Subject: jet-shaped foam quadcopter for next autumn

Hello,

We sell toys through supermarkets and want a radio-controlled foam quadcopter shaped like a jet fighter. It is for beginners of about ten and up, who will fly it in living rooms and calm gardens. We plan on 100,000 a year, and it has to leave the factory for under 9 US dollars, without handset or charging lead.

Ready to fly, it must fit a tray 280 mm long, 300 mm wide and 50 mm high, and weigh no more than 60 g. It carries no camera or other load. Our safety file already lists it as a 3.7 V toy, 21 W at full throttle, so please keep to those ratings. We want at least five minutes of hovering on a charge.

Beginners crash. When it flies into a wall, the body must take the knock before a propeller does, and it must survive a 1 m drop onto a hard floor. Broken propellers must be replaceable by hand. In a dim room the pilot must be able to tell nose from tail. On a table it should roll like an aeroplane when pushed.

A child must be able to swap the battery without tools and must not be able to fit it the wrong way round. The battery is charged outside the aircraft, in under two hours, with the 5 V USB micro-B lead that we already supply. The aircraft works with our 2.4 GHz handset and needs 30 m of range.

It will be sold in Europe as a toy, so EN 71 and EN 62115 apply.

Materials, processes and suppliers are your choice.

Kind regards,
Purchasing, toys and games

The designer's answer:

**What 60 g and one cell allow**

At the 60 g limit the aircraft weighs 0.59 N, so each rotor must lift 0.15 N just to hover, and more to climb or correct. Everything runs from one 3.7 V cell. The other load cases are a wall at flying speed, a 1 m drop (0.06 kg × 9.81 × 1 m = 0.6 J) that may land on one corner, and a child's hands at the battery.

**Four rotors in a fighter's outline**

The body is 250 mm long and 265 mm across, with swept wings. The rotors can stand in an X or in a plus. With about 70 mm between neighbours, an X about the same centre puts the front pair 35 mm forward and 35 mm out. Their shafts then lie 19 mm from the leading edge, and an opening of 23 mm radius would break through it. The plus puts one rotor behind the cockpit, one in each wing root and one between the engine humps, so it wins. The front and rear shafts are 51.5 mm from the centre and the side shafts 47 mm. Front and rear turn clockwise, the sides anticlockwise, and the difference between the pairs steers yaw.

The propellers are 40 mm across in 46 mm openings. In plan, at least 13 mm lies between a blade's circle and the body's outline, so an upright wall meets foam first.

**Solid foam round a stiff cross**

The body is expanded polypropylene, which springs back after a dent. Solid, it has 268 cm³, or 9.4 g at 35 g/L. At 60 g/L it would weigh 16 g and put the aircraft at the mass limit, so the grade is held to 30 to 45 g/L.

Foam this light holds no screws and would let the shafts tilt. A cross frame of PA6 therefore carries the motors, board and battery bay. Its deck is 47.8 by 38.8 mm and 0.9 mm thick. The arms are channels open below, with flanges 0.7 to 0.9 mm thick. A rotor's 0.2 N puts only 0.2 × (51.5 − 23.9) = 5.5 N·mm on an arm at the deck's edge, so landings load the arms far more than flight does.

The frame enters the foam from below and the pod cover from above, and two screws draw them together. The deck's corners press 0.3 mm into ledges in the foam, which takes up the play. No screw shows on top.

**Motors: brushed and direct**

Brushless motors would last longer, but each needs a three-phase driver. A brushed motor needs one switch. Gears would allow larger propellers, but add gears, shafts and bearings at every rotor. The price aim decides for 7 by 16 mm coreless motors with the propeller pressed straight onto the 1 mm shaft.

A propeller is taken to give 0.25 N at 37,000 rpm. At full throttle on 3.7 V, after the drops in cell, switches and winding, the motor reaches about 33,400 rpm at 1.45 A. That gives 0.25 × (33.4 / 37)² = 0.2 N a rotor and 0.81 N in all. The aircraft weighs 0.52 N, so the lift is just over 1.5 times the weight.

A hover takes 26,700 rpm and 0.6 mN·m, against 0.8 mN·m rated. Full throttle takes 1.45 A × 0.7 mN·m/A = 1.0 mN·m, above the continuous rating, so it is for short climbs. The controller's limit of 2.7 A gives 2.7 × 0.7 = 1.9 mN·m. The motor's own bushes carry the shaft.

Each motor is pushed up into a cup, where four ribs at 6.9 mm grip its 7.0 mm can and a lip takes the thrust. A PP foot snaps over the cup from below, covers the leads and passes a landing into the cup's rim.

**A battery for small hands**

A battery on a flying lead is cheap, but children pull on leads, and this one would tug at the board that carries the motion sensor. The cell therefore sits in a welded module that slides into the belly. Three spring pins on the flight board press on flat targets in it. At that limit the motors draw 4 × 2.7 = 10.8 A; the power pins are rated 12 A and the 380 mAh cell 11.4 A.

Pinching two latches releases the module, and the pins start it on its way with 3 × 1.5 = 4.5 N. An off-centre rib is meant to let it in one way round only. The case and lid are flame-retardant nylon. The module has its own micro-B socket, charger and protection board.

**Board, leads and aerial**

The flight board stands on four silicone grommets, which keep motor vibration from the sensor. Two 0.6 mm leads a motor lie in each arm's channel behind two fingers and end in a keyed plug under the board. No motor lead is threaded or soldered in assembly. The aerial is a 31 mm wire, a quarter wave at 2.4 GHz, in a slot in the foam. Lamps show green at the front opening, red at the rear and blue at the sides.

**Moulds for 100,000 a year**

The foam is steam-moulded in one piece, in a two-part mould that parts just under the wing's top, with 2° of draft in the openings. At this volume injection moulds pay for all the plastic pieces. Hooks and barbs are reached through windows or by a stepped parting, so only the wheel fork needs side pins. The axle is headed from wire. Motors, cell, connectors, spring pins, switch, lamps and screws are bought.

**Building and mending it**

Motors go into the frame from below. The finished board is screwed on, the leads are plugged in and the feet snapped on. The foam comes down over the frame, then the pod cover, its two screws and the power key. The battery bay follows with four screws, in a pattern that fits one way round. Three wheel units are glued into the foam, the propellers pressed on and the battery slid in. A propeller is meant to pull off by hand. A motor comes out once its foot is unsnapped and its plug released, with the propeller and the bay off.

**Check against the brief**

Size: met, 250 by 265 by 43 mm in a tray of 280 by 300 by 50 mm. Mass: open until the propeller guards are designed. Without them it is 52 to 53 g by calculation, and 56 g with foam at 45 g/L, which leaves 4 g for all the guards. Ratings: 3.7 V met, 21 W missed. The motors take 4 × 3.7 × 1.45 = 21.46 W, and the lamps and electronics add 3.7 × (0.032 + 0.06) = 0.34 W, so 21.8 W in all. The controller must cap full throttle at about 1.39 A a motor, which costs some 4% of the lift.

Hovering time: open for the same reason. Without guards, at 3.1 A, the cell lasts 0.38 / 3.1 = 7.4 minutes, or about six with a fifth left in it. It still has to be flown.

Wall before propeller: met for an upright wall. It is missed for anything that reaches over the wing, because the blades turn about 3 mm (sides) and 8 mm (front and rear) above the wing's top, and a finger can enter an opening from above. Before release, each opening needs a finger-proof guard over and under the blades that meets an obstacle first and comes off by hand. The blade tips pass 3 mm from the foam, so it has still to be worked out where a guard can stand without bending into the blades, and how much lift its bars cost. The model does not have these guards yet, and its openings are still bare. Mass, lift and hovering time are given here without guards and must be worked out again with them.

Drop of 1 m, the link to the handset over 30 m and both toy standards: to be tested. The open propellers are the main risk under EN 71.

Tool-free battery and micro-B lead: met. One-way fit: turned round, the module measures 43.2 + 1 = 44.2 mm over its rib and the bay leaves 43.6 mm between the guide ribs at one end and the wall at the other. Whether a child can force those 0.6 mm is to be tested, and the rib made taller if so. Propeller change by hand: to be tested, with the pull estimated at 8 to 14 N. Charging in two hours: to be tested; 380 mAh at 0.3 A takes 1.3 hours plus the final taper. Telling nose from tail: the colours differ, but how well they show across a dim room is to be tested. Rolling on a table: met, but the side feet clear the floor by only 1 mm and will drag on carpet.

Price: not costed. Brushed direct drive, snapped feet and moulds almost free of slides serve it, but quotes must be added up against the 9 US dollars before moulds are ordered. Next autumn: open, as the guards and moulds have no schedule yet.

The trade-offs I accept are a modest lift margin that shrinks as the cell runs down, and a mass that depends on the moulder holding the foam's density. Motors above their continuous rating at full throttle stay open: the controller must cut them back to 0.8 / 0.7 = 1.14 A after a time that a heating test has yet to set.

design.py (build123d, millimetres) builds the pieces and their assembly, and ends with product, the parts list, where each made piece names the folder of its shop programs. Its other words: bodies: what moves as one, the first standing still; joins: how the copies of a body hold; joints: a tree, each at 0 in the pose drawn; after: joints that move first; holds_by: the pair that keeps a setting, or hand, or load; lifted: off the floor for this move; stops: copies that meet at the end of a range; followers: pushed along until they touch; rolls: how it runs on the floor; cables: drawn only; order: each copy with the way it comes from, and how far; show: about six seconds of the product at work; comes_out: pulls right out; along: threaded on before the wire is fixed; limbs: a latch, tab or flap that bends as part of its piece; yearly: how many are made in a year; spec: the ratings, loads, sizes and flows of such a product; drives: what moves each axis; balances: it walks, flies, swims or balances. Part 1 of 2:

FILE: design.py
"""Foam jet quadcopter: an EPP airframe round a moulded cross frame with four coreless motors."""
import functools
import math

from build123d import *


# x runs from the nose to the tail, y to the right wing, z up from the floor.
# The pod's pieces are drawn about the middle of the four rotors, at their height above the floor.
CENTRE = 148
ARM_X, ARM_Y = 51.5, 47
# Each rotor: bearing of its arm, length of the arm, top of the motor, hand (1 is anticlockwise from above), angle of the blades
ROTORS = {"front": (180, ARM_X, 24.7, -1, 86), "rear": (0, ARM_X, 24.7, -1, 105),
          "left": (270, ARM_Y, 20, 1, -49), "right": (90, ARM_Y, 20, 1, 30)}
DRAFT, FINE_DRAFT, FOAM_DRAFT = 1, 0.6, 2
WALL, PLAY, LEAD_IN, ROOT, PRESS = 1, 0.2, 0.3, 0.35, 0.1

# Foam airframe
WING_TOP, WING_EDGE = 20.3, 0.9
ROOT_THICK, TIP_THICK = 7.4, 6.6
HALF_SPAN, TIP_RISE = 132.5, 2.2
DUCT_R, DUCT_WAIST, DUCT_SEAM, DUCT_EDGE, COCKPIT_EDGE = 23, 19.2, 0.3, 0.8, 1.5
# Half the plan: x, y, corner radius
PLAN = [(-3.4, 0, 2.6), (32, 17.5, 60), (90, 39.5, 4), (193, 134.2, 4), (204.7, 122.5, 3), (205, 78, 1.5), (250.2, 30, 3), (247.6, 15, 3),
        (238, 0, 3)]
NOSE_SWEEP = [(-2, 18.6), (10, 15.4), (34, 12.4)]
# Cockpit: x, half width at the wing, crown
COCKPIT = [(0.7, 0.7, 22), (3, 2.2, 24.3), (7, 4.2, 26.7), (13, 7, 29.8), (21, 10.3, 33.6), (30, 13.2, 37.5), (40, 15.6, 41),
           (50, 17.2, 42.9), (61, 18, 43.5), (72, 18.2, 42.2), (84, 18, 39)]
ARCH = [(0.86, 0.29), (0.7, 0.57), (0.5, 0.81), (0.27, 0.95)]  # the cockpit's section, as shares of half width and height
CANOPY, CANOPY_DEPTH = [(30.5, 3.2), (37, 8.2), (48, 9.2), (60, 8.6), (62.5, 5.2), (67, 2.6)], 0.7
# Back: x, spine, valley (y, z), inner crest (y, z), outer crest (y, z), y of the outer foot
BACK = [(44, 19.8, (6, 19.7), (10, 19.9), (14, 19.7), 18),
        (60, 21.2, (9, 21.1), (14, 21.6), (19, 21.3), 25.5),
        (76, 22.6, (12, 22.4), (17, 23.3), (23, 23), 31.5),
        (92, 26.4, (15, 25.2), (20, 26.7), (28, 26.1), 38.2),
        (108, 30.2, (17, 28.4), (21, 30.4), (32, 29.6), 46),
        (124, 30.9, (16.5, 28.8), (21, 33), (35, 32.1), 52),
        (140, 30.9, (16, 28.8), (20.5, 34.6), (37, 33.7), 56),
        (156, 30.9, (16, 28.8), (20.5, 35.4), (38.5, 34.7), 58.5),
        (172, 30.9, (16, 28.6), (20.5, 35.5), (39.5, 34.8), 60),
        (188, 29.6, (15, 27.6), (20.5, 34.8), (40, 34.1), 60.5),
        (204, 26.6, (12.5, 25.2), (20.5, 33.7), (41, 32.9), 61),
        (220, 22.8, (10, 22.2), (19.5, 32.4), (43, 31), 61.5),
        (236, 19.9, (10, 19.7), (17.5, 30.2), (44, 28.8), 62),
        (252, 19.5, (11.5, 19.4), (15.5, 26.6), (44, 25.6), 62)]
# Nozzle: corners below the floor and above the humps, and their radii
NOZZLE_FLOOR = [(211, 31.5), (216.5, 38), (207.5, 46), (230, 56.5), (262, 56.5), (262, 16.5)]
NOZZLE_TOP = [(206.5, 26), (214, 38), (201.5, 46.5), (229, 59), (263, 59), (263, 12)]
NOZZLE_RADII = (1.2, 1, 2.5, 1, 1, 1)
FIN_TIP = [(241, 30.5), (246.5, 27.2), (249, 22.5)]  # the fins' rounded ends, seen from the side
# Belly: x, keel, half width of the keel, half width at the wing's underside
BELLY = [(1.2, 17.4, 0.3, 0.9), (5, 14.7, 1, 2.4), (12, 12.5, 2, 4.8), (24, 10.8, 4.5, 10), (40, 10.1, 8, 16), (54, 10, 12, 21),
         (66, 9.2, 18, 26), (78, 7.4, 23, 31), (92, 7.8, 25.5, 35), (108, 10, 27, 40), (124, 7.8, 28, 44), (140, 6.9, 28, 46),
         (156, 6.9, 28, 47), (172, 7.8, 28, 47), (188, 11.4, 28, 46), (204, 12.3, 26, 43), (220, 12.5, 22, 37), (234, 14.6, 16, 28)]
# Marks of the mould's steam vents
VENT_D, VENT_DEPTH = 6, 0.3
WING_VENTS, HUMP_VENTS = [(197, 104), (176, 107)], [(116, 27), (178, 27), (200, 33), (178, 50), (200, 54)]
GEAR_PAD, GEAR_PAD_LOW = (26, 15), 10  # the pads that hold the main wheels' forks
# Rooms for the pod; the cover's screws squeeze the deck's corners into their ledges
POCKET, POCKET_TOP, POCKET_R, LEDGE_R, SQUEEZE = (48.6, 39.6), 24, 4, 10, 0.3
HATCH = (46.4, 16.4)
LAMP_NOTCH, LAMP_NOTCH_TOP = 4, 23.7

# Cross frame
DECK, DECK_LOW, DECK_TOP, RIB_LOW = (47.8, 38.8), 16.3, 17.2, 15.2
ARM_W, ARM_LOW, CHANNEL, ARM_ROOTS = 4.2, 12.4, 2.6, (44, 28.4)  # the deep flanges begin outside this rectangle, clear of the battery
ARM_FLARE, ARM_FLARE_L, GUSSET = 7.2, 14, (6.4, 8)  # the web's width at the root and the length of its taper; a gusset's reach at its foot and top
RIM, RIM_LOW = 0.8, 14.8
WINDOW, WINDOW_IN, POST_LAND = (17.6, 16.4), 2.3, 2.6
FINGER, FINGERS_AT, FINGER_TOP = (1.8, 1.6), (9.5, 14.5), 15.2  # the fingers under the leads: size, distances from the motor, top
LEAD_BEND, LEAD_GATE = 2.3, 3
CUP_D, CUP_L, CUP_LIP, CUP_MOUTH, CUP_BORE = 9.1, 12.7, 0.9, 5.4, 7.2
CUP_SLIT, CUP_SLIT_DEPTH, CUP_RIB, CUP_RIB_TURN, CUP_LAND = 1.3, 4.1, 1.1, 35, 2
LUG_W, LUG_R, LUG_TOP = 2.4, 5.15, 2.7  # the two barbs for the foot; their height is from the cup's rim
BOARD_STOP = 0.3
SCREW_D, SCREW_L = 1.4, 6
PILOT, CLEAR, HEAD_ROOM, BOSS_D, WELL_D, SPIGOT = 1.1, 1.7, 3, 3.1, 5, 0.6
COVER_SCREWS, COVER_SEAT = [(20.8, 5), (-20.8, -5)], 22.6
# The bay's set of screws doesn't fit when it is turned end for end
BAY_SCREWS, BAY_SEAT = [(x, y) for x in (-17, 19.3) for y in (-17, 17)], 8.7
BOARD_SCREWS, BOARD_POST_D, POST_TOP = [(-13.8, -10.3), (-13.8, 12.3), (13.8, -12.3), (13.8, 12.3)], 4, 19.2
SADDLE, SADDLE_AT, FRAME_KEY = (1, 3.2), 7.5, (13, 19)  # along the antenna: its saddle, and the key that clocks the frame in the foam

FOOT_WALL, FOOT_BORE, FOOT_LOW, FOOT_EDGE = 0.75, 7.5, -6.35, 1.4
SKIRT_BORE, SKIRT_H, LEAD_DUCT, LEAD_DUCT_R = 9.4, 4, 2, 5.6

# Motor: a stock 716 coreless motor with a 1 mm shaft
MOTOR_D, MOTOR_L, SHAFT_D, SHAFT_OUT = 7, 16, 1, 5
VOLTS, MOTOR_AMPS, PEAK_AMPS = 3.7, 1.45, 2.7  # a motor at full throttle and at its limit
HOVER_AMPS, SUPPLY_AMPS = 3.1, 11.4  # what the cell gives in a hover, and its rating
# Propeller
PROP_R, HUB_D, HUB_L, HUB_GAP, PROP_BORE, PROP_GRIP = 20, 4.4, 6.6, 0.4, 1.03, 1.3
BLADE_PLAN = [(1, 1.5), (4, 2.1), (8, 2.9), (12, 3.3), (16, 2.9), (19, 1.6), (PROP_R, -0.2), (19, -2.2), (16, -3.9), (12, -4.4), (8, -3.9), (4, -2.5), (1, -1.5)]
# Blade: radius, height of its middle, blade angle, thickness
BLADE = [(0, 3.3, 37, 1.3), (3.5, 3.3, 35, 1.2), (7, 3.3, 30, 1), (10.5, 3.4, 25, 0.9), (14, 3.4, 21, 0.85), (17.5, 3.5, 18, 0.8), (21, 3.6, 15, 0.8)]
BLADE_HALF, BLADE_LAND, CAMBER = 4.8, 0.55, 0.45

# Pod cover and power key
COVER, COVER_LOW, COVER_TOP, COVER_FLAT, COVER_EAVES = (50, 22), 28, 31, 14.8, 29.6
KEY, KEY_WALL, KEY_TOP, KEY_LOW, KEY_STEM, KEY_TRAVEL, KEY_FLOAT = (33.2, 10.6), 1.1, 30.8, 28.6, 3.6, 0.25, 0.3
HOOK_W, HOOK_BARB, HOOK_TOP, HOOK_TIP = 4, 0.6, 24.3, 23.1  # the key's hooks

# Flight board and what it carries
BOARD, BOARD_T, BOARD_LOW, BOARD_R = (35, 32), 0.8, 20, 2
BOARD_TOP = BOARD_LOW + BOARD_T
GROMMET_D, GROMMET_WAIST, GROMMET_FLANGE = 4.2, 3, BOARD_LOW - POST_TOP  # its flanges are 1 thick, and are drawn squeezed by a fifth
EYELET_D, EYELET_T, EYELET_HEAD, EYELET_LOW = 2, 0.2, 4, POST_TOP - 0.4
EYELET_TOP = BOARD_TOP + GROMMET_FLANGE + EYELET_T
LAMP_IN, PIN_PITCH, LEAD_HOLE = 1.5, 2.54, 0.8  # the lamps' holes: distance from the edge, pitch and size
LAMP_Z, LAMP_SET_BACK, LAMP_L, LAMP_LEG = 21.6, 0.6, 5.2, 0.5  # T-1 lamp, 3 mm
SWITCH, SWITCH_TOP, PLUNGER_D = (4.2, 2.8, 1.4), BOARD_TOP + 1.9, 1.8
# A stock 1.2 mm wire-to-board connector that mates from below; each motor's socket hangs in its own window of the deck
SOCKET, SOCKET_WALL, SOCKET_AT, SOCKET_PITCH = (4.2, 4.5, 1.55), 0.4, (7.2, 9), 1.2
SOCKET_SIDES = {"front": (-1, -1), "rear": (1, 1), "left": (1, -1), "right": (-1, 1)}
# Stock spring pins reach down to flat targets in the battery
CONTACTS = {"plus": (15.5, -6), "minus": (15.5, 6), "thermistor": (12.4, 8)}
BARREL_D, BARREL_LOW, BARREL_FLANGE, BARREL_TAIL, PIN_HOLE = 2.2, 14.6, 2.6, 1.2, 1.4
PIN_D, PIN_STROKE, PIN_SPARE, TARGET_D, TARGET_H = 1.5, 1.4, 0.5, 2.6, 1.6  # the stroke that is used, and what is left of it
ANTENNA_AT, ANTENNA_L, ANTENNA_TURN, ANTENNA_Z, ANTENNA_SLOT = (-15.8, 6.2), 31, 125, 22.7, 1.4
BAROMETER_AT, PAD, PAD_R = (2.5, -6.5), (5, 5, 3), 0.8
WIRE_D = 0.6

# Battery module and its bay
CASE, CASE_LOW, CASE_TOP, CASE_WALL, CASE_R, LID_T = (43.2, 22.6), 3.7, 14.2, 0.8, 1.5, 0.8
WELD_LIP, WELD_BAND, WELD_BITE = 1.1, 0.8, 0.2  # the lid's shear joint: depth of the lip, depth of the band that melts, interference a side
LIP_TIP, LIP_SLOPE = 0.4, 20  # the lip's inner face: its distance from the case's wall at the tip, and its slope
CELL, CELL_X, TAB, TAB_Y = (30, 20, 8.5), -5.5, (3.8, 2.4, 0.15), (-2.6, 2.6)  # a stock 852030 pouch cell
CELL_VENT, CELL_VENTS = (1.4, 14), [(x, 0) for x in (-17, -13, -9, 2, 6)]
GUARD, GUARD_R, GUARD_X, GUARD_LOW, NEST = (10, 20.6), 0.6, 15.6, 10.4, 0.15  # the protection board, and its play in the case
GUARD_TOP, FENCE_X = GUARD_LOW + BOARD_T, GUARD_X - GUARD[0] / 2 - NEST - CASE_WALL / 2
FENCE_GAP = (10, 10.9, 12)  # the fence between cell and board: width and floor of the gap for the tabs, and its top
TARGET_TOP = GUARD_TOP + TARGET_H
USB, USB_MOUTH, USB_OUT, CHARGE_LAMP_AT = (5, 7.5, 2.45), (6.9, 1.85), 0.7, (18.4, -6)  # a USB micro-B socket, and how far it overhangs the board
LATCH_W, LATCH_T, LATCH_IN, LATCH_TIP, BARB, BARB_RAMP = 21, 0.8, 12.4, 3.7, 0.8, 2.6
LATCH_INSIDE = [(LATCH_IN - 0.45, CASE_TOP), (LATCH_IN - 0.15, CASE_TOP - 0.3), (LATCH_IN, LATCH_TIP)]
GRIP_W, GRIP_LIP, SCOOP_TOP = 16, 1, 11.3  # the fingers' part of a latch, its lip, and the height of the room for a fingertip
INDEX_Y, INDEX = 6.5, (1, 1.4)
BAY_FLANGE, BAY_LOW, BAY_TOP, BAY_WALL, BAY_RIM, BAY_PLAY = (48.6, 39.6), 3.6, 14.4, 0.9, 3.8, 0.3
BARB_LOW = BAY_LOW + BAY_WALL
GUIDE_W, GUIDE_PLAY, END_GUIDES, SIDE_GUIDES = 1, 0.1, 9.2, (12.6, 18.6)
BAY_VENT, BAY_VENT_AT = (3, 2.6), (11.9, 16.2)

# Landing gear
WHEEL_D, WHEEL_W, WHEEL_HUB, SPOKES = 12, 2.8, 3.2, 5
AXLE_D, AXLE_L, AXLE_HEAD, KNURL_L = 1.5, 5.6, (2.6, 0.5), 1.1
WHEELS = {"nose": (43.5, 0), "left": (184, -40), "right": (184, 40)}
FORK, FORK_TOP, FORK_LOW, CHEEK_R = (14.6, 5.4), 7.6, 0.6, 3  # heights from the axle
FORK_WALL, FORK_BOSS_X, FORK_BOSS_D, FORK_BOSS_LOW = 1, -9.2, 3.4, -0.2
PEG, PEG_L, PEG_BARB = (10, 1.4), 10, 1


def lean(height, draft=DRAFT):
    return abs(height) * math.tan(math.radians(draft))


def level(z):
    return Plane.XY.offset(z)


def along(bearing, radius, side=0.0):
    """The place at a radius on an arm of that bearing, and to its left by side."""
    turn = math.radians(bearing)
    return round(radius * math.cos(turn) - side * math.sin(turn), 4), round(radius * math.sin(turn) + side * math.cos(turn), 4)


def reach(size, bearing):
    """How far a rectangle about the centre reaches along an arm."""
    return size[bearing // 90 % 2] / 2


def grown(size, by):
    return size[0] + 2 * by, size[1] + 2 * by


def both_sides(half):
    """A closed outline from its right half, given from front to back."""
    return [*half, *[(p[0], -p[1], *p[2:]) for p in reversed(half) if p[1]]]


def rounded_outline(corners, plane=Plane.XY):
    """A face through corners (u, v, radius), each rounded with its own radius."""
    ends = []
    for before, corner, after in zip([corners[-1], *corners], corners, [*corners[1:], corners[0]]):
        p, radius = Vector(*corner[:2]), corner[2]
        a, b = (Vector(*before[:2]) - p).normalized(), (Vector(*after[:2]) - p).normalized()
        half = math.acos(a.dot(b)) / 2
        leg = radius / math.tan(half)
        ends.append((p + a * leg, p + (a + b).normalized() * (radius / math.sin(half) - radius), p + b * leg))
    edges = []
    for arc, following in zip(ends, [*ends[1:], ends[0]]):
        edges += [Edge.make_three_point_arc(*arc), Edge.make_line(arc[2], following[0])]
    return plane * Face(Wire(edges))


def blended(corners, x):
    """A section across the airframe through corners (y, z, leg): each is blended from one leg before it to one leg after it."""
    ends = []
    for before, corner, after in zip([corners[-1], *corners], corners, [*corners[1:], corners[0]]):
        p = Vector(x, *corner[:2])
        a, b = (p + (Vector(x, *q[:2]) - p).normalized() * corner[2] for q in (before, after))
        ends.append((a, p, b))
    edges = []
    for blend, following in zip(ends, [*ends[1:], ends[0]]):
        edges += [Edge.make_bezier(*blend)] if blend[0] != blend[2] else []
        edges.append(Edge.make_line(blend[2], following[0]))
    return Face(Wire(edges))


def turned(profile):
    """A solid of revolution about z from its half section, (radius, z)."""
    with BuildPart(mode=Mode.PRIVATE) as solid:
        with BuildSketch(Plane.XZ):
            Polygon(*profile, align=None)
        revolve(axis=Axis.Z)
    return solid.part


def pin(d, z0, z1, draft=DRAFT, mouth=0.0):
    """A round boss or hole, d across at z0 and narrowing toward z1; mouth: a hole's lead-in, or a boss's foot, at z0."""
    start = [(d / 2 + mouth, z0), (d / 2, z0 + math.copysign(mouth, z1 - z0))] if mouth else [(d / 2, z0)]
    return turned([(0, z0), *start, (d / 2 - lean(z1 - z0, draft), z1), (0, z1)])


def slab(size, z0, z1, radius=0.0, draft=DRAFT, edge=0.0):
    """A rectangular pad or pocket, of that size at z0 and narrowing toward z1; edge: the radius of its edges at z1."""
    with BuildPart(mode=Mode.PRIVATE) as solid:
        with BuildSketch(level(z0)):
            RectangleRounded(*size[:2], radius) if radius else Rectangle(*size[:2])
        extrude(amount=abs(z1 - z0), dir=(0, 0, math.copysign(1, z1 - z0)), taper=draft)
        if edge:
            fillet(solid.edges().group_by(Axis.Z)[-1 if z1 > z0 else 0], edge)
    return solid.part


# ---------------------------------------------------------------- foam airframe

def cockpit_section(x, half, crown):
    side = [(half * 1.02, WING_TOP - 1.5), *[(half * u, WING_TOP + (crown - WING_TOP) * v) for u, v in ARCH]]
    points = [Vector(x, y, z) for y, z in [*side, (0, crown), *[(-y, z) for y, z in reversed(side)]]]
    arch = Edge.make_spline(points, parameters=[0, 1.4, 2.6, 3.7, 4.6, 5.4, 6.2, 7.1, 8.2, 9.4, 10.8])
    return Face(Wire([arch, Edge.make_line(points[-1], points[0])]))


def back_section(x, spine, valley, inner, outer, foot):
    sunk = 1.6  # the flanks run on into the wing
    run = (foot - outer[0]) / max(outer[1] - WING_TOP, 2)
    half = [(*valley, 1), (*inner, 2), (*outer, min(3.5, (outer[0] - inner[0]) * 0.4)), (foot + run * sunk, WING_TOP - sunk, 0)]
    ridge = (0, spine + (spine - valley[1]) / 2, valley[0] * 2 / 3)
    return blended([*[(-y, z, leg) for y, z, leg in reversed(half)], ridge, *half], x)


def belly_section(x, keel, half, wide):
    top = WING_TOP - 1.8
    shoulder = min(max(WING_TOP - ROOT_THICK, keel + 3) + 1.2, top - 0.3)
    side = [(half, keel, min(half * 0.6, 3)), (wide, shoulder, 0), (wide - 0.05, top, 0)]
    return blended([*[(-y, z, leg) for y, z, leg in reversed(side)], *side], x)


def wing_arc(root_drop, tip_drop):
    """Three points of an arc across the span, so far below the top of the wing, which curves up toward the tips."""
    rise = TIP_RISE + root_drop - tip_drop
    return [(k * HALF_SPAN, WING_TOP - root_drop + rise * k * k) for k in (-1.3, 0, 1.3)]


@functools.cache
def wing_plate():
    with BuildPart(mode=Mode.PRIVATE) as plate:
        extrude(rounded_outline(both_sides(PLAN), level(WING_TOP + 3)), amount=12, dir=(0, 0, -1), taper=FOAM_DRAFT)
        with BuildSketch(Plane.YZ.offset(-10)):
            with BuildLine():
                over, under = ThreePointArc(*wing_arc(0, 0)), ThreePointArc(*wing_arc(ROOT_THICK, TIP_THICK))
                Line(over @ 0, under @ 0)
                Line(over @ 1, under @ 1)
            make_face()
        extrude(amount=280, mode=Mode.INTERSECT)
        fillet([edge for face in plate.faces().sort_by(SortBy.AREA)[-2:] for edge in face.edges()], WING_EDGE)
        # The underside sweeps up to the tip of the nose
        with BuildSketch(Plane.XZ):
            with BuildLine():
                ThreePointArc(*NOSE_SWEEP)
                Polyline(NOSE_SWEEP[-1], (NOSE_SWEEP[-1][0], 0), (NOSE_SWEEP[0][0], 0), NOSE_SWEEP[0])
            make_face()
        extrude(amount=25, both=True, mode=Mode.SUBTRACT)
        with BuildPart(mode=Mode.PRIVATE) as marks:
            with BuildSketch(level(WING_TOP)), Locations(*both_sides(WING_VENTS)):
                Circle(VENT_D / 2)
            extrude(amount=5)
            add(plate.part.moved(Pos(0, 0, -VENT_DEPTH)), mode=Mode.SUBTRACT)
        add(marks.part, mode=Mode.SUBTRACT)
    return plate.part


@functools.cache
def cockpit():
    with BuildPart(mode=Mode.PRIVATE) as hump:
        loft([cockpit_section(*row) for row in COCKPIT])
        with BuildPart(mode=Mode.PRIVATE) as canopy:
            with BuildSketch(level(WING_TOP + 8)):
                Polygon(*both_sides(CANOPY)[::-1], align=None)
            extrude(amount=20)
            add(hump.part.moved(Pos(0, 0, -CANOPY_DEPTH)), mode=Mode.SUBTRACT)
        add(canopy.part, mode=Mode.SUBTRACT)
        # The front duct cuts off its back
        with Locations((CENTRE - ARM_X - 0.15, 0)):
            add(pin(2 * DUCT_R, DUCT_WAIST - 1, DUCT_WAIST + 28, -FOAM_DRAFT), mode=Mode.SUBTRACT)
        fillet([edge for edge in hump.faces().filter_by(GeomType.CONE)[0].edges() if edge.center().Z > WING_TOP], COCKPIT_EDGE)
    return hump.part


def nozzle(side):
    """The room in a nozzle, between its outline below the floor and its outline above the humps."""
    with BuildPart(mode=Mode.PRIVATE) as room:
        loft([rounded_outline([(x, side * y, r) for (x, y), r in zip(corners, NOZZLE_RADII)], level(z))
              for corners, z in ((NOZZLE_FLOOR, WING_TOP - 2), (NOZZLE_TOP, WING_TOP + 16))], ruled=True)
    return room.part


@functools.cache
def back():
    """The spine and the two engine humps, with their nozzles and fins."""
    with BuildPart(mode=Mode.PRIVATE) as humps:
        loft([back_section(*row) for row in BACK])
        with BuildPart(mode=Mode.PRIVATE) as marks:
            with BuildSketch(level(WING_TOP + 1)), Locations(*both_sides(HUMP_VENTS)):
                Circle(VENT_D / 2 * 0.9)
            extrude(amount=20)
            add(humps.part.moved(Pos(0, 0, -VENT_DEPTH)), mode=Mode.SUBTRACT)
        add(marks.part, mode=Mode.SUBTRACT)
        for side in (1, -1):
            add(nozzle(side), mode=Mode.SUBTRACT)
        with BuildSketch(Plane.XZ):
            with BuildLine():
                ThreePointArc(*FIN_TIP)
                Polyline(FIN_TIP[-1], (260, FIN_TIP[-1][1]), (260, FIN_TIP[0][1]), FIN_TIP[0])
            make_face()
        extrude(amount=30, both=True, mode=Mode.SUBTRACT)
        extrude(rounded_outline(both_sides(PLAN), level(WING_TOP - 9)), amount=26, dir=(0, 0, 1), taper=FOAM_DRAFT + 1, mode=Mode.INTERSECT)
    return humps.part


@functools.cache
def belly():
    with BuildPart(mode=Mode.PRIVATE) as keel:
        loft([belly_section(*row) for row in BELLY])
    return keel.part


def duct():
    return turned([(0, 0), (DUCT_R + lean(DUCT_WAIST, FOAM_DRAFT), 0), (DUCT_R, DUCT_WAIST),
                   (DUCT_R + lean(28, FOAM_DRAFT), DUCT_WAIST + 28), (0, DUCT_WAIST + 28)])


def duct_seam():
    """The ridge round a duct's waist, where the halves of the mould meet."""
    return turned([(DUCT_R - DUCT_SEAM, DUCT_WAIST), (DUCT_R + DUCT_SEAM, DUCT_WAIST - 2 * DUCT_SEAM), (DUCT_R + DUCT_SEAM, DUCT_WAIST + DUCT_SEAM)])


def duct_rim(foam, name):
    """The edges in which a duct meets the top of the airframe."""
    x, y, _ = motor_at(name)

    def on_wall(point):
        return point.Z > WING_TOP - 0.5 and abs(math.hypot(point.X - x, point.Y - y) - DUCT_R - lean(point.Z - DUCT_WAIST, FOAM_DRAFT)) < 0.01

    return [edge for edge in foam.edges() if all(on_wall(edge @ t) for t in (0, 0.5, 1))]


def on_antenna(distance=0.0):
    """A place on the antenna's line, with x along it."""
    return Location((*ANTENNA_AT, 0), ANTENNA_TURN) * Pos(distance, 0)


@functools.cache
def pod_room():
    """What the pod takes out of the foam from below: the pocket with its ledges, the arms' slots, the lamps' notches, the fingers' scoops and the antenna's slot."""
    with BuildPart(mode=Mode.PRIVATE) as room:
        add(slab(POCKET, DECK_TOP - SQUEEZE, 0, POCKET_R, -DRAFT))
        add(slab(grown(POCKET, -0.1), DECK_TOP - 1, POCKET_TOP, LEDGE_R))
        slot, notch = (ARM_FLARE + PLAY) / 2, LAMP_NOTCH / 2
        half = [(slot + lean(DECK_TOP, FOAM_DRAFT), 0), (slot, DECK_TOP), (notch + lean(LAMP_NOTCH_TOP - DECK_TOP), DECK_TOP),
                (notch, LAMP_NOTCH_TOP - 0.6), (notch - 0.6, LAMP_NOTCH_TOP)]
        for plane, arm in ((Plane.YZ, ARM_X), (Plane.XZ, ARM_Y)):
            with BuildSketch(plane):
                Polygon(*half, *[(-u, z) for u, z in reversed(half)], align=None)
            extrude(amount=arm - DUCT_R + 2, both=True)
        add(slab((GRIP_W + 1, 2 * (ARM_Y - DUCT_R + 4)), SCOOP_TOP + PLAY, 0, draft=-FOAM_DRAFT))
        with Locations(on_antenna(ANTENNA_L / 2 + 3)):
            add(slab((ANTENNA_L - 3, ANTENNA_SLOT), ANTENNA_Z + WIRE_D / 2 + 0.1, 0, draft=-FOAM_DRAFT))
    return room.part


def gear_room():
    """The pocket for a fork, with the slot for its blade; about the place of the wheel on the floor."""
    seat = WHEEL_D / 2 + FORK_TOP
    with BuildPart(mode=Mode.PRIVATE) as room:
        add(slab(grown(FORK, 0.05), seat, 0, 1, -DRAFT))
        with Locations((FORK_BOSS_X + 1.3, 0)):
            add(slab((FORK_BOSS_D + 2.7, FORK_BOSS_D + 0.1), seat, 0, FORK_BOSS_D / 2 - 0.2, -DRAFT))
        add(slab(grown(PEG, 0.05), seat, seat + PEG_L + 0.5))
    return room.part


@functools.cache
def make_airframe():
    with BuildPart(mode=Mode.PRIVATE) as foam:
        add(wing_plate())
        add(belly())
        with Locations(WHEELS["left"], WHEELS["right"]), Locations((-1.5, 0)):
            add(slab(GEAR_PAD, WING_TOP - 4, GEAR_PAD_LOW, 5, 5))
        add(back())
        add(cockpit())
        with Locations(*[tuple(motor_at(name)[:2]) for name in ROTORS]):
            add(duct(), mode=Mode.SUBTRACT)
        for name in ("left", "right", "rear"):
            fillet(duct_rim(foam.part, name), DUCT_EDGE)
        with Locations(*[tuple(motor_at(name)[:2]) for name in ROTORS]):
            add(duct_seam())
        with Locations((CENTRE, 0)):
            add(pod_room(), mode=Mode.SUBTRACT)
            add(slab(HATCH, POCKET_TOP - 1, COVER_LOW + 1, 1, -FOAM_DRAFT), mode=Mode.SUBTRACT)
            add(slab(grown(COVER, 0.15), COVER_LOW, COVER_TOP + 3, 1, -FOAM_DRAFT), mode=Mode.SUBTRACT)
        with Locations(*WHEELS.values()):
            add(gear_room(), mode=Mode.SUBTRACT)
    return foam.part


# ---------------------------------------------------------------- frame and covers

def cup_bore(top):
    """The room for a 716 motor (7 mm can), which is pushed up against the lip."""
    low = top - CUP_L
    with BuildPart(mode=Mode.PRIVATE) as room:
        add(pin(CUP_BORE, top, low - 1, -FINE_DRAFT))
        # Four ribs grip the can on two short lands each, one under the lip and one at the mouth, which strips off the core
        with BuildPart(mode=Mode.PRIVATE) as rib:
            with BuildSketch(Plane.XZ):
                crest, lower, eased = (MOTOR_D - PRESS) / 2, low + 1.4, lean(CUP_LAND, FINE_DRAFT)
                Polygon((crest, top), (crest + eased, top - CUP_LAND), (crest + PRESS, lower + CUP_LAND + 0.6), (crest, lower + CUP_LAND),
                        (crest + eased, lower), (crest + 0.4, low + 0.2), (CUP_D, low + 0.2), (CUP_D, top), align=None)
            extrude(amount=CUP_RIB, both=True)
            add(slab((3 * CUP_D, CUP_RIB), top, low, draft=FINE_DRAFT), mode=Mode.INTERSECT)
        with Locations(*[Rot(0, 0, turn + k * CUP_RIB_TURN) for turn in (0, 180) for k in (-1, 1)]):
            add(rib.part, mode=Mode.SUBTRACT)
    return room.part


def lug_way(top):
    """The way down the cup's sides by which the mould reaches the tops of the two barbs."""
    with BuildPart(mode=Mode.PRIVATE) as way:
        add(slab((LUG_W, 2 * CUP_D), top - CUP_L + LUG_TOP, DECK_TOP + 1, draft=0))
        add(pin(CUP_D - WALL, 0, top, 0), mode=Mode.SUBTRACT)
    return way.part


@functools.cache
def cup(top):
    """A motor's cup; +x points away from the pod."""
    r, low = CUP_D / 2, top - CUP_L
    with BuildPart(mode=Mode.PRIVATE) as holder:
        crown, rim, barb = r - lean(top + CUP_LIP - DECK_TOP, FINE_DRAFT), r - lean(DECK_TOP - low, FINE_DRAFT), low + LUG_TOP
        add(turned([(0, low), (rim, low), (r, DECK_TOP), (crown, top + CUP_LIP - LEAD_IN), (crown - LEAD_IN, top + CUP_LIP), (0, top + CUP_LIP)]))
        # Two barbs hold the foot
        with BuildPart(mode=Mode.PRIVATE) as lugs:
            add(turned([(0, low + 0.3), (rim - 0.1, low + 0.3), (LUG_R - 0.01, barb - 0.5), (LUG_R, barb), (r + lean(DECK_TOP - barb, FINE_DRAFT), barb),
                        (r, DECK_TOP), (0, DECK_TOP)]))
            add(slab((LUG_W, 2 * CUP_D), low, DECK_TOP, draft=0), mode=Mode.INTERSECT)
        add(lugs.part)
        add(pin(CUP_MOUTH, top + CUP_LIP, top), mode=Mode.SUBTRACT)
        add(cup_bore(top), mode=Mode.SUBTRACT)
        # Slit in the crown
        with BuildSketch(Plane(origin=(2, 0, top + CUP_LIP), x_dir=(0, 0, 1), z_dir=(1, 0, 0))):
            end = CUP_SLIT / 2 - CUP_SLIT_DEPTH
            with BuildLine():
                arc = ThreePointArc((end, CUP_SLIT / 2), (-CUP_SLIT_DEPTH, 0), (end, -CUP_SLIT / 2))
                Polyline(arc @ 0, (1, CUP_SLIT / 2 + 0.1), (1, -CUP_SLIT / 2 - 0.1), arc @ 1)
            make_face()
        extrude(amount=r, mode=Mode.SUBTRACT)
    return holder.part


def finger_places(arm):
    """The fingers stand out from the two flanges in turn, so that the leads are laid in past them."""
    return [Location((arm - at, side * (CHANNEL - FINGER[1]) / 2)) for at, side in zip(FINGERS_AT, (1, -1))]


def finger_way():
    """The window in an arm by which the mould reaches the top of a finger."""
    return slab(grown(FINGER, 0.02), FINGER_TOP, DECK_TOP + 1, draft=-FINE_DRAFT)


def lead_exit(bearing):
    """How far from the centre the leads leave their arm's channel, to its left."""
    return SOCKET_AT[0] if bearing % 180 == 0 else SOCKET_AT[1] - SOCKET[1] / 2 - LEAD_BEND - 0.3


def screw_well(seat):
    """The room for a screw's head and the driver, up to its seat."""
    return pin(HEAD_ROOM, seat, 0, -FINE_DRAFT)


def arm_beam(bearing, arm, top):
    """An arm along +x: a channel, open below, that runs on under the deck as twin ribs."""
    root, edge, end, rim = reach(ARM_ROOTS, bearing), reach(DECK, bearing), arm - CUP_BORE / 2 + 0.4, top - CUP_L + PLAY
    gusset = [(arm - GUSSET[1], ARM_LOW), (arm - GUSSET[0], rim), (end, rim)] if rim < ARM_LOW - 1 else [(end, ARM_LOW)]
    with BuildPart(mode=Mode.PRIVATE) as beam:
        # Under a low cup the flanges reach down to the foot, on both sides of the leads
        with BuildSketch(Plane.XZ):
            Polygon((0, DECK_TOP), (0, RIB_LOW), (root, RIB_LOW), (root + lean(RIB_LOW - ARM_LOW), ARM_LOW), *gusset, (end, DECK_TOP), align=None)
        extrude(amount=ARM_W, both=True)
        add(slab((3 * arm, ARM_W), DECK_TOP, 0, draft=FINE_DRAFT), mode=Mode.INTERSECT)
        with BuildSketch(level(DECK_LOW)):
            flare = [(edge - 1, ARM_FLARE / 2), (arm - DUCT_R, ARM_FLARE / 2), (arm - DUCT_R + ARM_FLARE_L, ARM_W / 2 - 0.1)]
            Polygon(*[(x, -y) for x, y in flare], *reversed(flare), align=None)
        extrude(amount=DECK_TOP - DECK_LOW)
        with Locations((arm, 0)):
            add(pin(CUP_D - 0.6, 0, DECK_TOP, 0), mode=Mode.SUBTRACT)
    return beam.part


@functools.cache
def make_frame():
    with BuildPart() as frame:
        add(slab(DECK, DECK_TOP, RIM_LOW, POCKET_R))
        add(slab(grown(DECK, -RIM), RIM_LOW, DECK_LOW, POCKET_R - RIM, edge=ROOT), mode=Mode.SUBTRACT)
        # A finger reaches the motors' sockets through four windows
        for x, y in BOARD_SCREWS:
            u, v = abs(x) - POST_LAND, abs(y) - POST_LAND
            corners = [(WINDOW_IN, WINDOW_IN), (WINDOW[0], WINDOW_IN), (WINDOW[0], v), (u, v), (u, WINDOW[1]), (WINDOW_IN, WINDOW[1])]
            extrude(rounded_outline([(math.copysign(a, x), math.copysign(b, y), 1) for a, b in corners], level(DECK_LOW - 0.1)),
                    amount=2, dir=(0, 0, 1), mode=Mode.SUBTRACT)
        # The arms' flanges run on across the deck as twin ribs; a stop between them backs the board under the switch
        for bearing in (0, 90):
            with Locations(Rot(0, 0, bearing)), Locations(*[(0, k * (ARM_W + CHANNEL) / 4) for k in (-1, 1)]):
                add(slab((2 * reach(DECK, bearing), (ARM_W - CHANNEL) / 2), DECK_TOP, POST_TOP - PLAY, draft=FINE_DRAFT))
        add(slab((ARM_W - 0.2, RIM), DECK_TOP, BOARD_LOW - BOARD_STOP, draft=FINE_DRAFT))
        for bearing, arm, top, *_ in ROTORS.values():
            start = lead_exit(bearing) - LEAD_GATE / 2
            with Locations(Rot(0, 0, bearing)):
                add(arm_beam(bearing, arm, top))
                with Locations(((start + arm) / 2, 0)):
                    add(slab((arm - start, CHANNEL + 2 * lean(DECK_LOW - ARM_LOW, FINE_DRAFT)), 0, DECK_LOW, draft=FINE_DRAFT, edge=ROOT), mode=Mode.SUBTRACT)
                with Locations((lead_exit(bearing) + 0.3, CHANNEL / 2)):
                    add(slab((LEAD_GATE + 0.4, CHANNEL), RIB_LOW, DECK_LOW), mode=Mode.SUBTRACT)
                for place in finger_places(arm):
                    with Locations(place):
                        with Locations((0, math.copysign(0.1, place.position.Y))):
                            add(slab((FINGER[0], FINGER[1] + 0.2), FINGER_TOP, FINGER_TOP - RIM))
                        add(finger_way(), mode=Mode.SUBTRACT)
                with Locations((arm, 0)):
                    add(cup(top))
        # Posts for the flight board, each with a seat for its eyelet and a pilot for its screw
        with Locations(*BOARD_SCREWS):
            add(pin(BOARD_POST_D, DECK_TOP, POST_TOP, mouth=ROOT))
            add(pin(BOSS_D, DECK_LOW, RIB_LOW + PLAY))
            add(pin(EYELET_D + PLAY, POST_TOP, EYELET_LOW, 10), mode=Mode.SUBTRACT)
            add(pin(PILOT, EYELET_LOW, RIB_LOW + PLAY, 0, PLAY), mode=Mode.SUBTRACT)
        # A notched saddle holds the antenna in line with its slot in the foam, and a key in that slot lets the frame in one way round only
        with BuildPart(mode=Mode.PRIVATE) as saddle:
            add(slab(SADDLE, DECK_TOP, ANTENNA_Z + 0.5))
            with BuildSketch(Plane.YZ):
                Polygon((0, ANTENNA_Z - WIRE_D - 0.05), (0.9, ANTENNA_Z + 0.9), (-0.9, ANTENNA_Z + 0.9), align=None)
            extrude(amount=SADDLE[0], both=True, mode=Mode.SUBTRACT)
        with Locations(on_antenna(SADDLE_AT)):
            add(saddle.part)
        with Locations(on_antenna(sum(FRAME_KEY) / 2)):
            add(slab((FRAME_KEY[1] - FRAME_KEY[0], WALL), DECK_TOP, POST_TOP + 1))
            add(slab((FRAME_KEY[1] - FRAME_KEY[0], WALL), DECK_TOP, DECK_LOW))
        # Hollow posts that take the pod cover's bosses
        with Locations(*COVER_SCREWS):
            add(pin(WELL_D - 0.2, DECK_TOP, COVER_SEAT + WALL + SPIGOT, FINE_DRAFT))
            add(screw_well(COVER_SEAT), mode=Mode.SUBTRACT)
            add(pin(BOSS_D + PLAY, COVER_SEAT + WALL + SPIGOT, COVER_SEAT + WALL, 5), mode=Mode.SUBTRACT)
            add(pin(CLEAR, COVER_SEAT + WALL, COVER_SEAT, 0), mode=Mode.SUBTRACT)
        # Bosses for the battery bay
        with Locations(*BAY_SCREWS):
            add(pin(BOSS_D, DECK_LOW, BAY_SEAT + WALL))
            add(pin(PILOT, BAY_SEAT + WALL, DECK_LOW, 0, LEAD_IN), mode=Mode.SUBTRACT)
    return frame.part


def foot_room():
    """The inside of a foot: round the cup, round the motor, and the duct in which the leads turn and rise."""
    floor, bore, skirt = FOOT_LOW + FOOT_WALL, FOOT_BORE / 2, SKIRT_BORE / 2
    with BuildPart(mode=Mode.PRIVATE) as room:
        add(turned([(0, floor), (bore - lean(floor, FINE_DRAFT), floor), (bore, 0), (skirt, 0), (skirt + lean(SKIRT_H, FINE_DRAFT), SKIRT_H - 0.2),
                    (skirt + 0.2, SKIRT_H), (0, SKIRT_H)]))
        fillet(room.edges().group_by(Axis.Z)[0], FOOT_EDGE - FOOT_WALL)
        with Locations((-LEAD_DUCT_R / 2, 0)):
            add(slab((LEAD_DUCT_R, LEAD_DUCT), 0, floor, draft=FINE_DRAFT, edge=ROOT))
        # The skirt is open toward the arm, which clocks it
        with Locations((-CUP_D / 2 - 1, 0)):
            add(slab((CUP_D / 2, ARM_W + 2 * PLAY), 0, SKIRT_H + 1, draft=-3))
    return room.part


def make_motor_foot():
    """A closed skid that snaps over a cup. It keeps the motor in, covers its brush cap and leads, and passes a landing to the cup's rim."""
    body, skirt, motor_end = FOOT_BORE / 2 + FOOT_WALL, SKIRT_BORE / 2 + FOOT_WALL, CUP_L - MOTOR_L
    with BuildPart() as foot:
        add(turned([(0, FOOT_LOW), (body - lean(FOOT_LOW, FINE_DRAFT), FOOT_LOW), (body, -FOOT_WALL - 0.3), (skirt, -0.3),
                    (skirt + lean(SKIRT_H, FINE_DRAFT), SKIRT_H), (0, SKIRT_H)]))
        fillet(foot.edges().group_by(Axis.Z)[0], FOOT_EDGE)
        with Locations((-(LEAD_DUCT_R + FOOT_WALL) / 2, 0)):
            add(slab((LEAD_DUCT_R + FOOT_WALL, LEAD_DUCT + 2 * FOOT_WALL), 0, FOOT_LOW, draft=FINE_DRAFT, edge=WALL))
        add(foot_room(), mode=Mode.SUBTRACT)
        # Two ribs back the motor
        with Locations(*[(0, side * (FOOT_BORE / 2 - 0.5)) for side in (-1, 1)]):
            add(slab((RIM, 1.6), FOOT_LOW + FOOT_WALL - 0.1, motor_end - 0.1, draft=FINE_DRAFT))
        # Windows for the cup's barbs
        with Locations(*[(0, side * (body + 1.02)) for side in (-1, 1)]):
            add(slab((LUG_W + 2 * PLAY, 1.9), LUG_TOP + 0.1, -2, draft=-FINE_DRAFT), mode=Mode.SUBTRACT)
    return foot.part


def cover_shape(inset):
    """The outside of the pod cover, or with an inset the room in it."""
    eaves, flat = COVER[1] / 2, COVER_FLAT / 2
    fall = (COVER_TOP - COVER_EAVES) / (eaves - flat)
    half = [(eaves + 1, COVER_LOW - 1), (eaves + 1, COVER_EAVES - fall - inset), (flat, COVER_TOP - inset)]
    with BuildPart(mode=Mode.PRIVATE) as shape:
        with BuildSketch(Plane.YZ) as section:
            Polygon(*half, *[(-y, z) for y, z in reversed(half)], align=None)
            fillet(section.vertices().group_by(Axis.Y)[-1], 2 - inset)
        extrude(amount=COVER[0], both=True)
        add(slab(grown(COVER, -inset), COVER_LOW, COVER_TOP + 1, 1.2 - inset * 0.7), mode=Mode.INTERSECT)
    return shape.part


def key_window():
    with BuildPart(mode=Mode.PRIVATE) as window:
        add(slab(grown(KEY, PLAY), COVER_TOP - WALL, COVER_TOP, 1, -DRAFT))
        add(slab(grown(KEY, PLAY), COVER_TOP - PLAY, COVER_TOP, 1, -45))
    return window.part


def make_pod_cover():
    roof = COVER_TOP - WALL
    with BuildPart() as cover:
        add(cover_shape(0))
        add(cover_shape(WALL), mode=Mode.SUBTRACT)
        # The key's hooks catch under an apron at each end of the window
        with Locations(*[(side * (KEY[0] + 2 * PLAY + WALL) / 2, 0) for side in (-1, 1)]):
            add(slab((WALL + 0.1, HOOK_W + WALL), roof + 0.2, HOOK_TOP + KEY_FLOAT, draft=0.5))
        add(key_window(), mode=Mode.SUBTRACT)
        with Locations(*COVER_SCREWS):
            add(pin(BOSS_D, roof, COVER_SEAT + WALL, mouth=ROOT))
            add(pin(PILOT, COVER_SEAT + WALL, roof - 0.3, 0, LEAD_IN), mode=Mode.SUBTRACT)
    return cover.part


def make_power_key():
    roof, end = KEY_TOP - KEY_WALL, KEY[0] / 2
    with BuildPart() as key:
        add(slab(KEY, KEY_LOW, KEY_TOP, 0.8))
        chamfer(key.edges().group_by(Axis.Z)[-1], 0.2)
        add(slab(grown(KEY, -KEY_WALL), KEY_LOW, roof, 0.6, edge=ROOT), mode=Mode.SUBTRACT)
        # Two hooks snap in under the cover's aprons and float there, so that no tolerance can hold the switch down
        with BuildPart(mode=Mode.PRIVATE) as hook:
            with BuildSketch(Plane.XZ):
                Polygon((end - KEY_WALL - 0.1, roof + 0.1), (end - KEY_WALL, HOOK_TIP), (end - 0.1, HOOK_TIP), (end + HOOK_BARB, HOOK_TOP - 0.3),
                        (end + HOOK_BARB, HOOK_TOP), (end + 0.05, HOOK_TOP), (end, KEY_LOW), (end - KEY_WALL / 2, roof + 0.1), align=None)
            extrude(amount=HOOK_W, both=True)
            add(slab((2 * KEY[0], HOOK_W), KEY_TOP, HOOK_TIP, draft=FINE_DRAFT), mode=Mode.INTERSECT)
        with PolarLocations(0, 2):
            add(hook.part)
        # A keel carries a push at either end to the cross stem on the switch
        with BuildPart(mode=Mode.PRIVATE) as keel:
            with BuildSketch(Plane.XZ):
                half = [(KEY[0] / 2 - KEY_WALL / 2, roof), (KEY[0] / 2 - KEY_WALL / 2, KEY_LOW + 0.2), (KEY_STEM / 2, SWITCH_TOP + 1),
                        (KEY_STEM / 2 - 0.1, SWITCH_TOP)]
                Polygon(*half, *[(-x, z) for x, z in reversed(half)], align=None)
            extrude(amount=KEY_STEM, both=True)
            add(slab((KEY[0], KEY_WALL + 0.1), roof, SWITCH_TOP, draft=FINE_DRAFT), mode=Mode.INTERSECT)
        add(keel.part)
        add(slab((KEY_WALL + 0.1, KEY_STEM), roof, SWITCH_TOP, draft=FINE_DRAFT))
    return key.part


def battery_room():
    return slab(grown(CASE, BAY_PLAY), BAY_LOW, BAY_TOP + 1, CASE_R, -0.5)


def scoops():
    """The room for a fingertip at each latch."""
    return slab((GRIP_W + 2 * PLAY, 2 * BAY_FLANGE[1]), SCOOP_TOP, BAY_LOW - 1, draft=-DRAFT, edge=WALL)


def make_battery_bay():
    # Lower cover and battery bay
    room, over, ledge = grown(CASE, BAY_PLAY), BAY_LOW + BAY_WALL, LATCH_IN + LATCH_T + PLAY
    with BuildPart() as bay:
        add(slab(BAY_FLANGE, BAY_LOW, BAY_LOW + BAY_RIM, POCKET_R))
        add(slab(grown(BAY_FLANGE, -WALL), BAY_LOW + BAY_RIM, over, POCKET_R - WALL, edge=ROOT), mode=Mode.SUBTRACT)
        add(slab(grown(room, BAY_WALL + 0.1), over, BAY_TOP, CASE_R + BAY_WALL, 0.5))
        # A hood over each finger's scoop ties the two ends together and covers the arm's leads
        add(slab((GRIP_W + 2 * PLAY + 2 * BAY_WALL + 0.3, BAY_FLANGE[1] - 0.2), over, SCOOP_TOP + BAY_WALL, edge=WALL))
        add(battery_room(), mode=Mode.SUBTRACT)
        chamfer(bay.faces().sort_by(Axis.Z)[0].inner_wires()[0].edges(), LEAD_IN)
        # Twelve ribs guide the battery over the bay's whole depth
        guides = [Location((side * (CASE[0] / 2 + GUIDE_PLAY), k * END_GUIDES), 90 - side * 90) for side in (-1, 1) for k in (-1, 1)]
        guides += [Location((k * x, side * (CASE[1] / 2 + GUIDE_PLAY)), side * 90) for side in (-1, 1) for k in (-1, 1) for x in SIDE_GUIDES]
        with BuildPart(mode=Mode.PRIVATE) as guide:
            with BuildSketch(Plane.XZ):
                Polygon((0.3, BAY_LOW + LEAD_IN), (0.6, BAY_LOW + LEAD_IN), (0.6, BAY_TOP), (lean(BAY_TOP - over, FINE_DRAFT), BAY_TOP), (0, over), align=None)
            extrude(amount=GUIDE_W, both=True)
            add(slab((2, GUIDE_W + 0.1), BAY_LOW, BAY_TOP, draft=FINE_DRAFT), mode=Mode.INTERSECT)
        with Locations(*guides):
            add(guide.part)
        add(scoops(), mode=Mode.SUBTRACT)
        # Ways for the latches, whose barbs catch on the flange, and for the front and rear arms
        add(slab((LATCH_W + 1, 2 * (LATCH_IN + LATCH_T + BARB + 0.4)), over, BAY_TOP + 1, draft=-FINE_DRAFT), mode=Mode.SUBTRACT)
        add(slab((LATCH_W + 0.8, 2 * ledge), over, BAY_LOW, draft=-DRAFT), mode=Mode.SUBTRACT)
        add(slab((2 * BAY_FLANGE[0], ARM_W + 0.6), ARM_LOW - PLAY, BAY_TOP + 1, draft=-DRAFT), mode=Mode.SUBTRACT)
        # Vents cool the board, and let the barometer feel the air
        with GridLocations(2 * BAY_VENT_AT[0], 2 * BAY_VENT_AT[1], 2, 2):
            add(slab(BAY_VENT, over, BAY_LOW, 1, -DRAFT), mode=Mode.SUBTRACT)
        # Slot for the battery's index rib
        with Locations((-CASE[0] / 2, INDEX_Y)):
            add(slab((2 * (INDEX[0] + PLAY), INDEX[1] + 0.6), over, BAY_LOW, draft=-DRAFT), mode=Mode.SUBTRACT)
            add(slab((2 * (INDEX[0] + 0.4), INDEX[1] + 0.6), over, BAY_TOP + 1, draft=-FINE_DRAFT), mode=Mode.SUBTRACT)
        with Locations(*BAY_SCREWS):
            add(pin(WELL_D + 0.1, over, BAY_SEAT + WALL + SPIGOT, FINE_DRAFT))
            add(screw_well(BAY_SEAT), mode=Mode.SUBTRACT)
            add(pin(BOSS_D + PLAY, BAY_SEAT + WALL + SPIGOT, BAY_SEAT + WALL, 5), mode=Mode.SUBTRACT)
            add(pin(CLEAR, BAY_SEAT + WALL, BAY_SEAT, 0), mode=Mode.SUBTRACT)
    return bay.part


# ---------------------------------------------------------------- battery module

def cell_room():
    return slab(grown(CASE, -CASE_WALL), CASE_TOP, CASE_LOW + CASE_WALL, CASE_R - CASE_WALL, FINE_DRAFT, edge=ROOT)

def charge_port():
    """The notch in the case's rear wall for the USB socket."""
    return slab((2 * CASE_WALL + 1, USB[1] + 2 * NEST), GUARD_TOP - NEST, CASE_TOP + 1, draft=-3).moved(Pos(CASE[0] / 2 - CASE_WALL / 2, 0))


def make_battery_case():
    floor, inside = CASE_LOW + CASE_WALL, grown(CASE, -CASE_WALL)
    with BuildPart() as case:
        add(slab(CASE, CASE_TOP, CASE_LOW, CASE_R, FINE_DRAFT))
        chamfer(case.edges().group_by(Axis.Z)[0], LEAD_IN)
        # The index rib lets the module in one way round only
        with Locations((-CASE[0] / 2, INDEX_Y)):
            add(slab((2 * INDEX[0], INDEX[1]), CASE_TOP, CASE_LOW + LEAD_IN + 0.2, draft=FINE_DRAFT))
        add(cell_room(), mode=Mode.SUBTRACT)
        # The protection board lies on four ledges, in a nest between three walls and the fence that keeps the cell off it
        with Locations(*[(GUARD_X + x, y * (inside[1] / 2 - 0.35)) for x in (-3, 3) for y in (-1, 1)]):
            add(slab((1, 1.4), floor, GUARD_LOW, draft=FINE_DRAFT))
        with Locations((FENCE_X, 0)):
            add(slab((CASE_WALL + 0.1, inside[1] + 0.4), floor, FENCE_GAP[2], draft=0.5))
            add(slab((2 * CASE_WALL, FENCE_GAP[0]), FENCE_GAP[1], CASE_TOP, draft=-DRAFT), mode=Mode.SUBTRACT)
        add(charge_port(), mode=Mode.SUBTRACT)
        with Locations(*CELL_VENTS):
            add(slab(CELL_VENT, floor, CASE_LOW, CELL_VENT[0] / 2 - 0.1, -DRAFT), mode=Mode.SUBTRACT)
    return case.part


def latch(width, outside):
    """A strip of a latch, as wide as that, with that outline on its outer face from the tip upward."""
    top, out = CASE_TOP + LID_T, LATCH_IN + LATCH_T
    with BuildPart(mode=Mode.PRIVATE) as strip:
        with BuildSketch(Plane.YZ):
            Polygon((CASE[1] / 2 - 1, CASE_TOP), *LATCH_INSIDE, *outside, (out - 0.15, top - 0.5), (out - 0.65, top), (CASE[1] / 2 - 1, top), align=None)
        extrude(amount=LATCH_W, both=True)
        with BuildSketch(Plane.XZ):
            half = [(width / 2 - lean(BARB_LOW), 0), (width / 2, BARB_LOW + 0.1), (width / 2 - lean(top - BARB_LOW), top + 1)]
            Polygon(*half, *[(-x, z) for x, z in reversed(half)], align=None)
        extrude(amount=CASE[1], both=True, mode=Mode.INTERSECT)
    return strip.part


def make_battery_lid():
    top, out = CASE_TOP + LID_T, LATCH_IN + LATCH_T
    mouth = grown(CASE, -CASE_WALL)
    with BuildPart() as lid:
        add(slab(CASE, CASE_TOP, top, CASE_R))
        chamfer(lid.edges().group_by(Axis.Z)[-1], LEAD_IN)
        # The lip's tip pilots it in the case; its band is too large for the case, and ultrasound melts it in as a shear joint
        add(slab(grown(mouth, -0.05), CASE_TOP, CASE_TOP - WELD_LIP, CASE_R - CASE_WALL))
        add(slab(grown(mouth, WELD_BITE), CASE_TOP, CASE_TOP - WELD_BAND, CASE_R - CASE_WALL + WELD_BITE))
        # Its inner face slopes away from the cell's shoulders, so that the pouch has room to swell
        add(slab(grown(mouth, -LIP_TIP), CASE_TOP - WELD_LIP, CASE_TOP, CASE_R - CASE_WALL, LIP_SLOPE), mode=Mode.SUBTRACT)
        # The lip is cut back over the USB socket
        with Locations((CASE[0] / 2 - CASE_WALL, 0)):
            add(slab((4 * CASE_WALL, USB[1] + 2 * NEST), CASE_TOP - 0.4, CASE_TOP - WELD_LIP, draft=-DRAFT), mode=Mode.SUBTRACT)
        # Two latches, each with a square barb at both ends and a lip for the fingers between. They let go when they are pinched
        face = out - lean(BARB_RAMP)
        barbed = latch(LATCH_W, [(out - 0.02, LATCH_TIP), (out, BARB_LOW), (out + BARB, BARB_LOW), (out + BARB, BARB_LOW + 0.4), (face, BARB_LOW + BARB_RAMP)])
        grip = latch(GRIP_W, [(out + GRIP_LIP - LEAD_IN, LATCH_TIP), (out + GRIP_LIP, LATCH_TIP + LEAD_IN), (out + GRIP_LIP, BARB_LOW + 0.1),
                              (out, BARB_LOW + 0.3), (face, BARB_LOW + BARB_RAMP)])
        with BuildPart(mode=Mode.PRIVATE) as whole:
            add(barbed)
            with Locations((0, out + 1)):
                add(slab((GRIP_W - 0.2, 2), BARB_LOW, BARB_LOW + BARB_RAMP, draft=-DRAFT), mode=Mode.SUBTRACT)
            add(grip)
        with PolarLocations(0, 2):
            add(whole.part)
        # Two pegs hold the protection board down; holes for the spring pins and the charge lamp, and vents over the cell
        with Locations(*[(GUARD_X + 3, side * (GUARD[1] / 2 - 2)) for side in (-1, 1)]):
            add(pin(1.4, CASE_TOP, GUARD_TOP + 0.1))
        with Locations(*CONTACTS.values()):
            add(pin(BARREL_D + 0.8, top, CASE_TOP, 0), mode=Mode.SUBTRACT)
        with Locations(CHARGE_LAMP_AT):
            add(pin(1.2, top, CASE_TOP, 0), mode=Mode.SUBTRACT)
        with Locations(*CELL_VENTS):
            add(slab(CELL_VENT, CASE_TOP, top, CELL_VENT[0] / 2 - 0.1, -DRAFT), mode=Mode.SUBTRACT)
    return lid.part


def make_cell():
    tab_z = GUARD_TOP - CASE_LOW - CASE_WALL
    with BuildPart() as cell:
        Box(*CELL, align=(Align.CENTER, Align.CENTER, Align.MIN))
        fillet(cell.edges(), 1.2)
        with Locations(*[(CELL[0] / 2, y, tab_z) for y in TAB_Y]):
            Box(*TAB, align=(Align.MIN, Align.CENTER, Align.MIN))
    return cell.part


def make_protection_board():
    with BuildPart() as board:
        with BuildSketch():
            RectangleRounded(*GUARD, GUARD_R)
        extrude(amount=BOARD_T)
    return board.part


def make_contact_target():
    with BuildPart() as target:
        Cylinder(TARGET_D / 2, TARGET_H, align=(Align.CENTER, Align.CENTER, Align.MIN))
        chamfer(target.edges().group_by(Axis.Z)[-1], 0.1)
    return target.part


def make_charge_socket():
    """USB micro-B socket; its mouth is at x = 0 and looks along +x, and it stands on z = 0."""
    def outline(width, low, high, corner):
        half = [(width / 2 - corner, low), (width / 2, low + corner), (width / 2, high)]
        return [*half, *[(-y, z) for y, z in reversed(half)]]

    shell = (USB[2] - USB_MOUTH[1]) / 2
    with BuildPart() as socket:
        with BuildSketch(Plane.YZ):
            Polygon(*outline(USB[1], 0, USB[2], 0.9), align=None)
        extrude(amount=-USB[0])
        with BuildSketch(Plane.YZ):
            Polygon(*outline(USB_MOUTH[0], shell, USB[2] - shell, 0.75), align=None)
        extrude(amount=-3.5, mode=Mode.SUBTRACT)
        with Locations((-3.5, 0, 1.3)):
            Box(2.7, 5, 0.6, align=(Align.MIN, Align.CENTER, Align.MIN))
    return socket.part


# ---------------------------------------------------------------- flight board and its fittings

def lamp_holes(bearing):
    return [along(bearing, reach(BOARD, bearing) - LAMP_IN, k * PIN_PITCH / 2) for k in (-1, 1)]


def make_flight_board():
    with BuildPart() as board:
        with BuildSketch():
            RectangleRounded(*BOARD, BOARD_R)
            with Locations(*BOARD_SCREWS):
                Circle(GROMMET_WAIST / 2, mode=Mode.SUBTRACT)
            with Locations(*CONTACTS.values()):
                Circle(PIN_HOLE / 2, mode=Mode.SUBTRACT)
            with Locations(ANTENNA_AT, *[at for bearing, *_ in ROTORS.values() for at in lamp_holes(bearing)]):
                Circle(LEAD_HOLE / 2, mode=Mode.SUBTRACT)
        extrude(amount=BOARD_T)
    return board.part


def make_contact_barrel():
    """The fixed part of a spring pin; it hangs under z = 0, and its spring is not drawn."""
    r, low, tail, bore = BARREL_D / 2, BARREL_LOW - BOARD_LOW, BARREL_TAIL / 2, PIN_D / 2 + 0.2
    head = low + 0.3 + PIN_STROKE + 0.6 + PIN_SPARE
    with BuildPart() as barrel:
        add(turned([(0, BOARD_T + 0.5), (tail, BOARD_T + 0.5), (tail, 0), (BARREL_FLANGE / 2, 0), (BARREL_FLANGE / 2, -0.5), (r, -0.5), (r, low + 0.2),
                    (r - 0.2, low), (PIN_D / 2 + 0.02, low), (PIN_D / 2 + 0.02, low + 0.3), (bore, low + 0.3), (bore, head), (0, head)]))
    return barrel.part


def make_contact_plunger():
    """The moving part of a spring pin, with its tip on z = 0."""
    r, neck = PIN_D / 2, BARREL_LOW - TARGET_TOP + 0.3 + PIN_STROKE
    with BuildPart() as plunger:
        with BuildSketch(Plane.XZ) as section:
            Polygon((0, 0), (r, 0), (r, neck), (r + 0.18, neck), (r + 0.18, neck + 0.6), (0, neck + 0.6), align=None)
            fillet(section.vertices().group_by(Axis.Y)[0].sort_by(Axis.X)[-1], 0.6)
        revolve(axis=Axis.Z)
    return plunger.part


def plug_shape(play):
    """A motor's plug, whose leads leave along -y; the rib on one side is its key."""
    top = (Align.CENTER, Align.CENTER, Align.MAX)
    with BuildPart(mode=Mode.PRIVATE) as shape:
        with Locations((0, -SOCKET_WALL, -SOCKET_WALL)):
            Box(SOCKET[0] - 2 * SOCKET_WALL - 0.4 + play, SOCKET[1] - SOCKET_WALL + play, SOCKET[2] - SOCKET_WALL, align=top)
            with Locations((SOCKET[0] / 2 - SOCKET_WALL - 0.2, 0)):
                Box(0.6 + play, 1 + play, SOCKET[2] - SOCKET_WALL, align=top)
    return shape.part


def make_motor_socket():
    """It hangs under z = 0."""
    with BuildPart() as socket:
        Box(*SOCKET, align=(Align.CENTER, Align.CENTER, Align.MAX))
        add(plug_shape(-0.04), mode=Mode.SUBTRACT)
    return socket.part


def make_motor_plug():
    with BuildPart() as plug:
        add(plug_shape(0))
    return plug.part
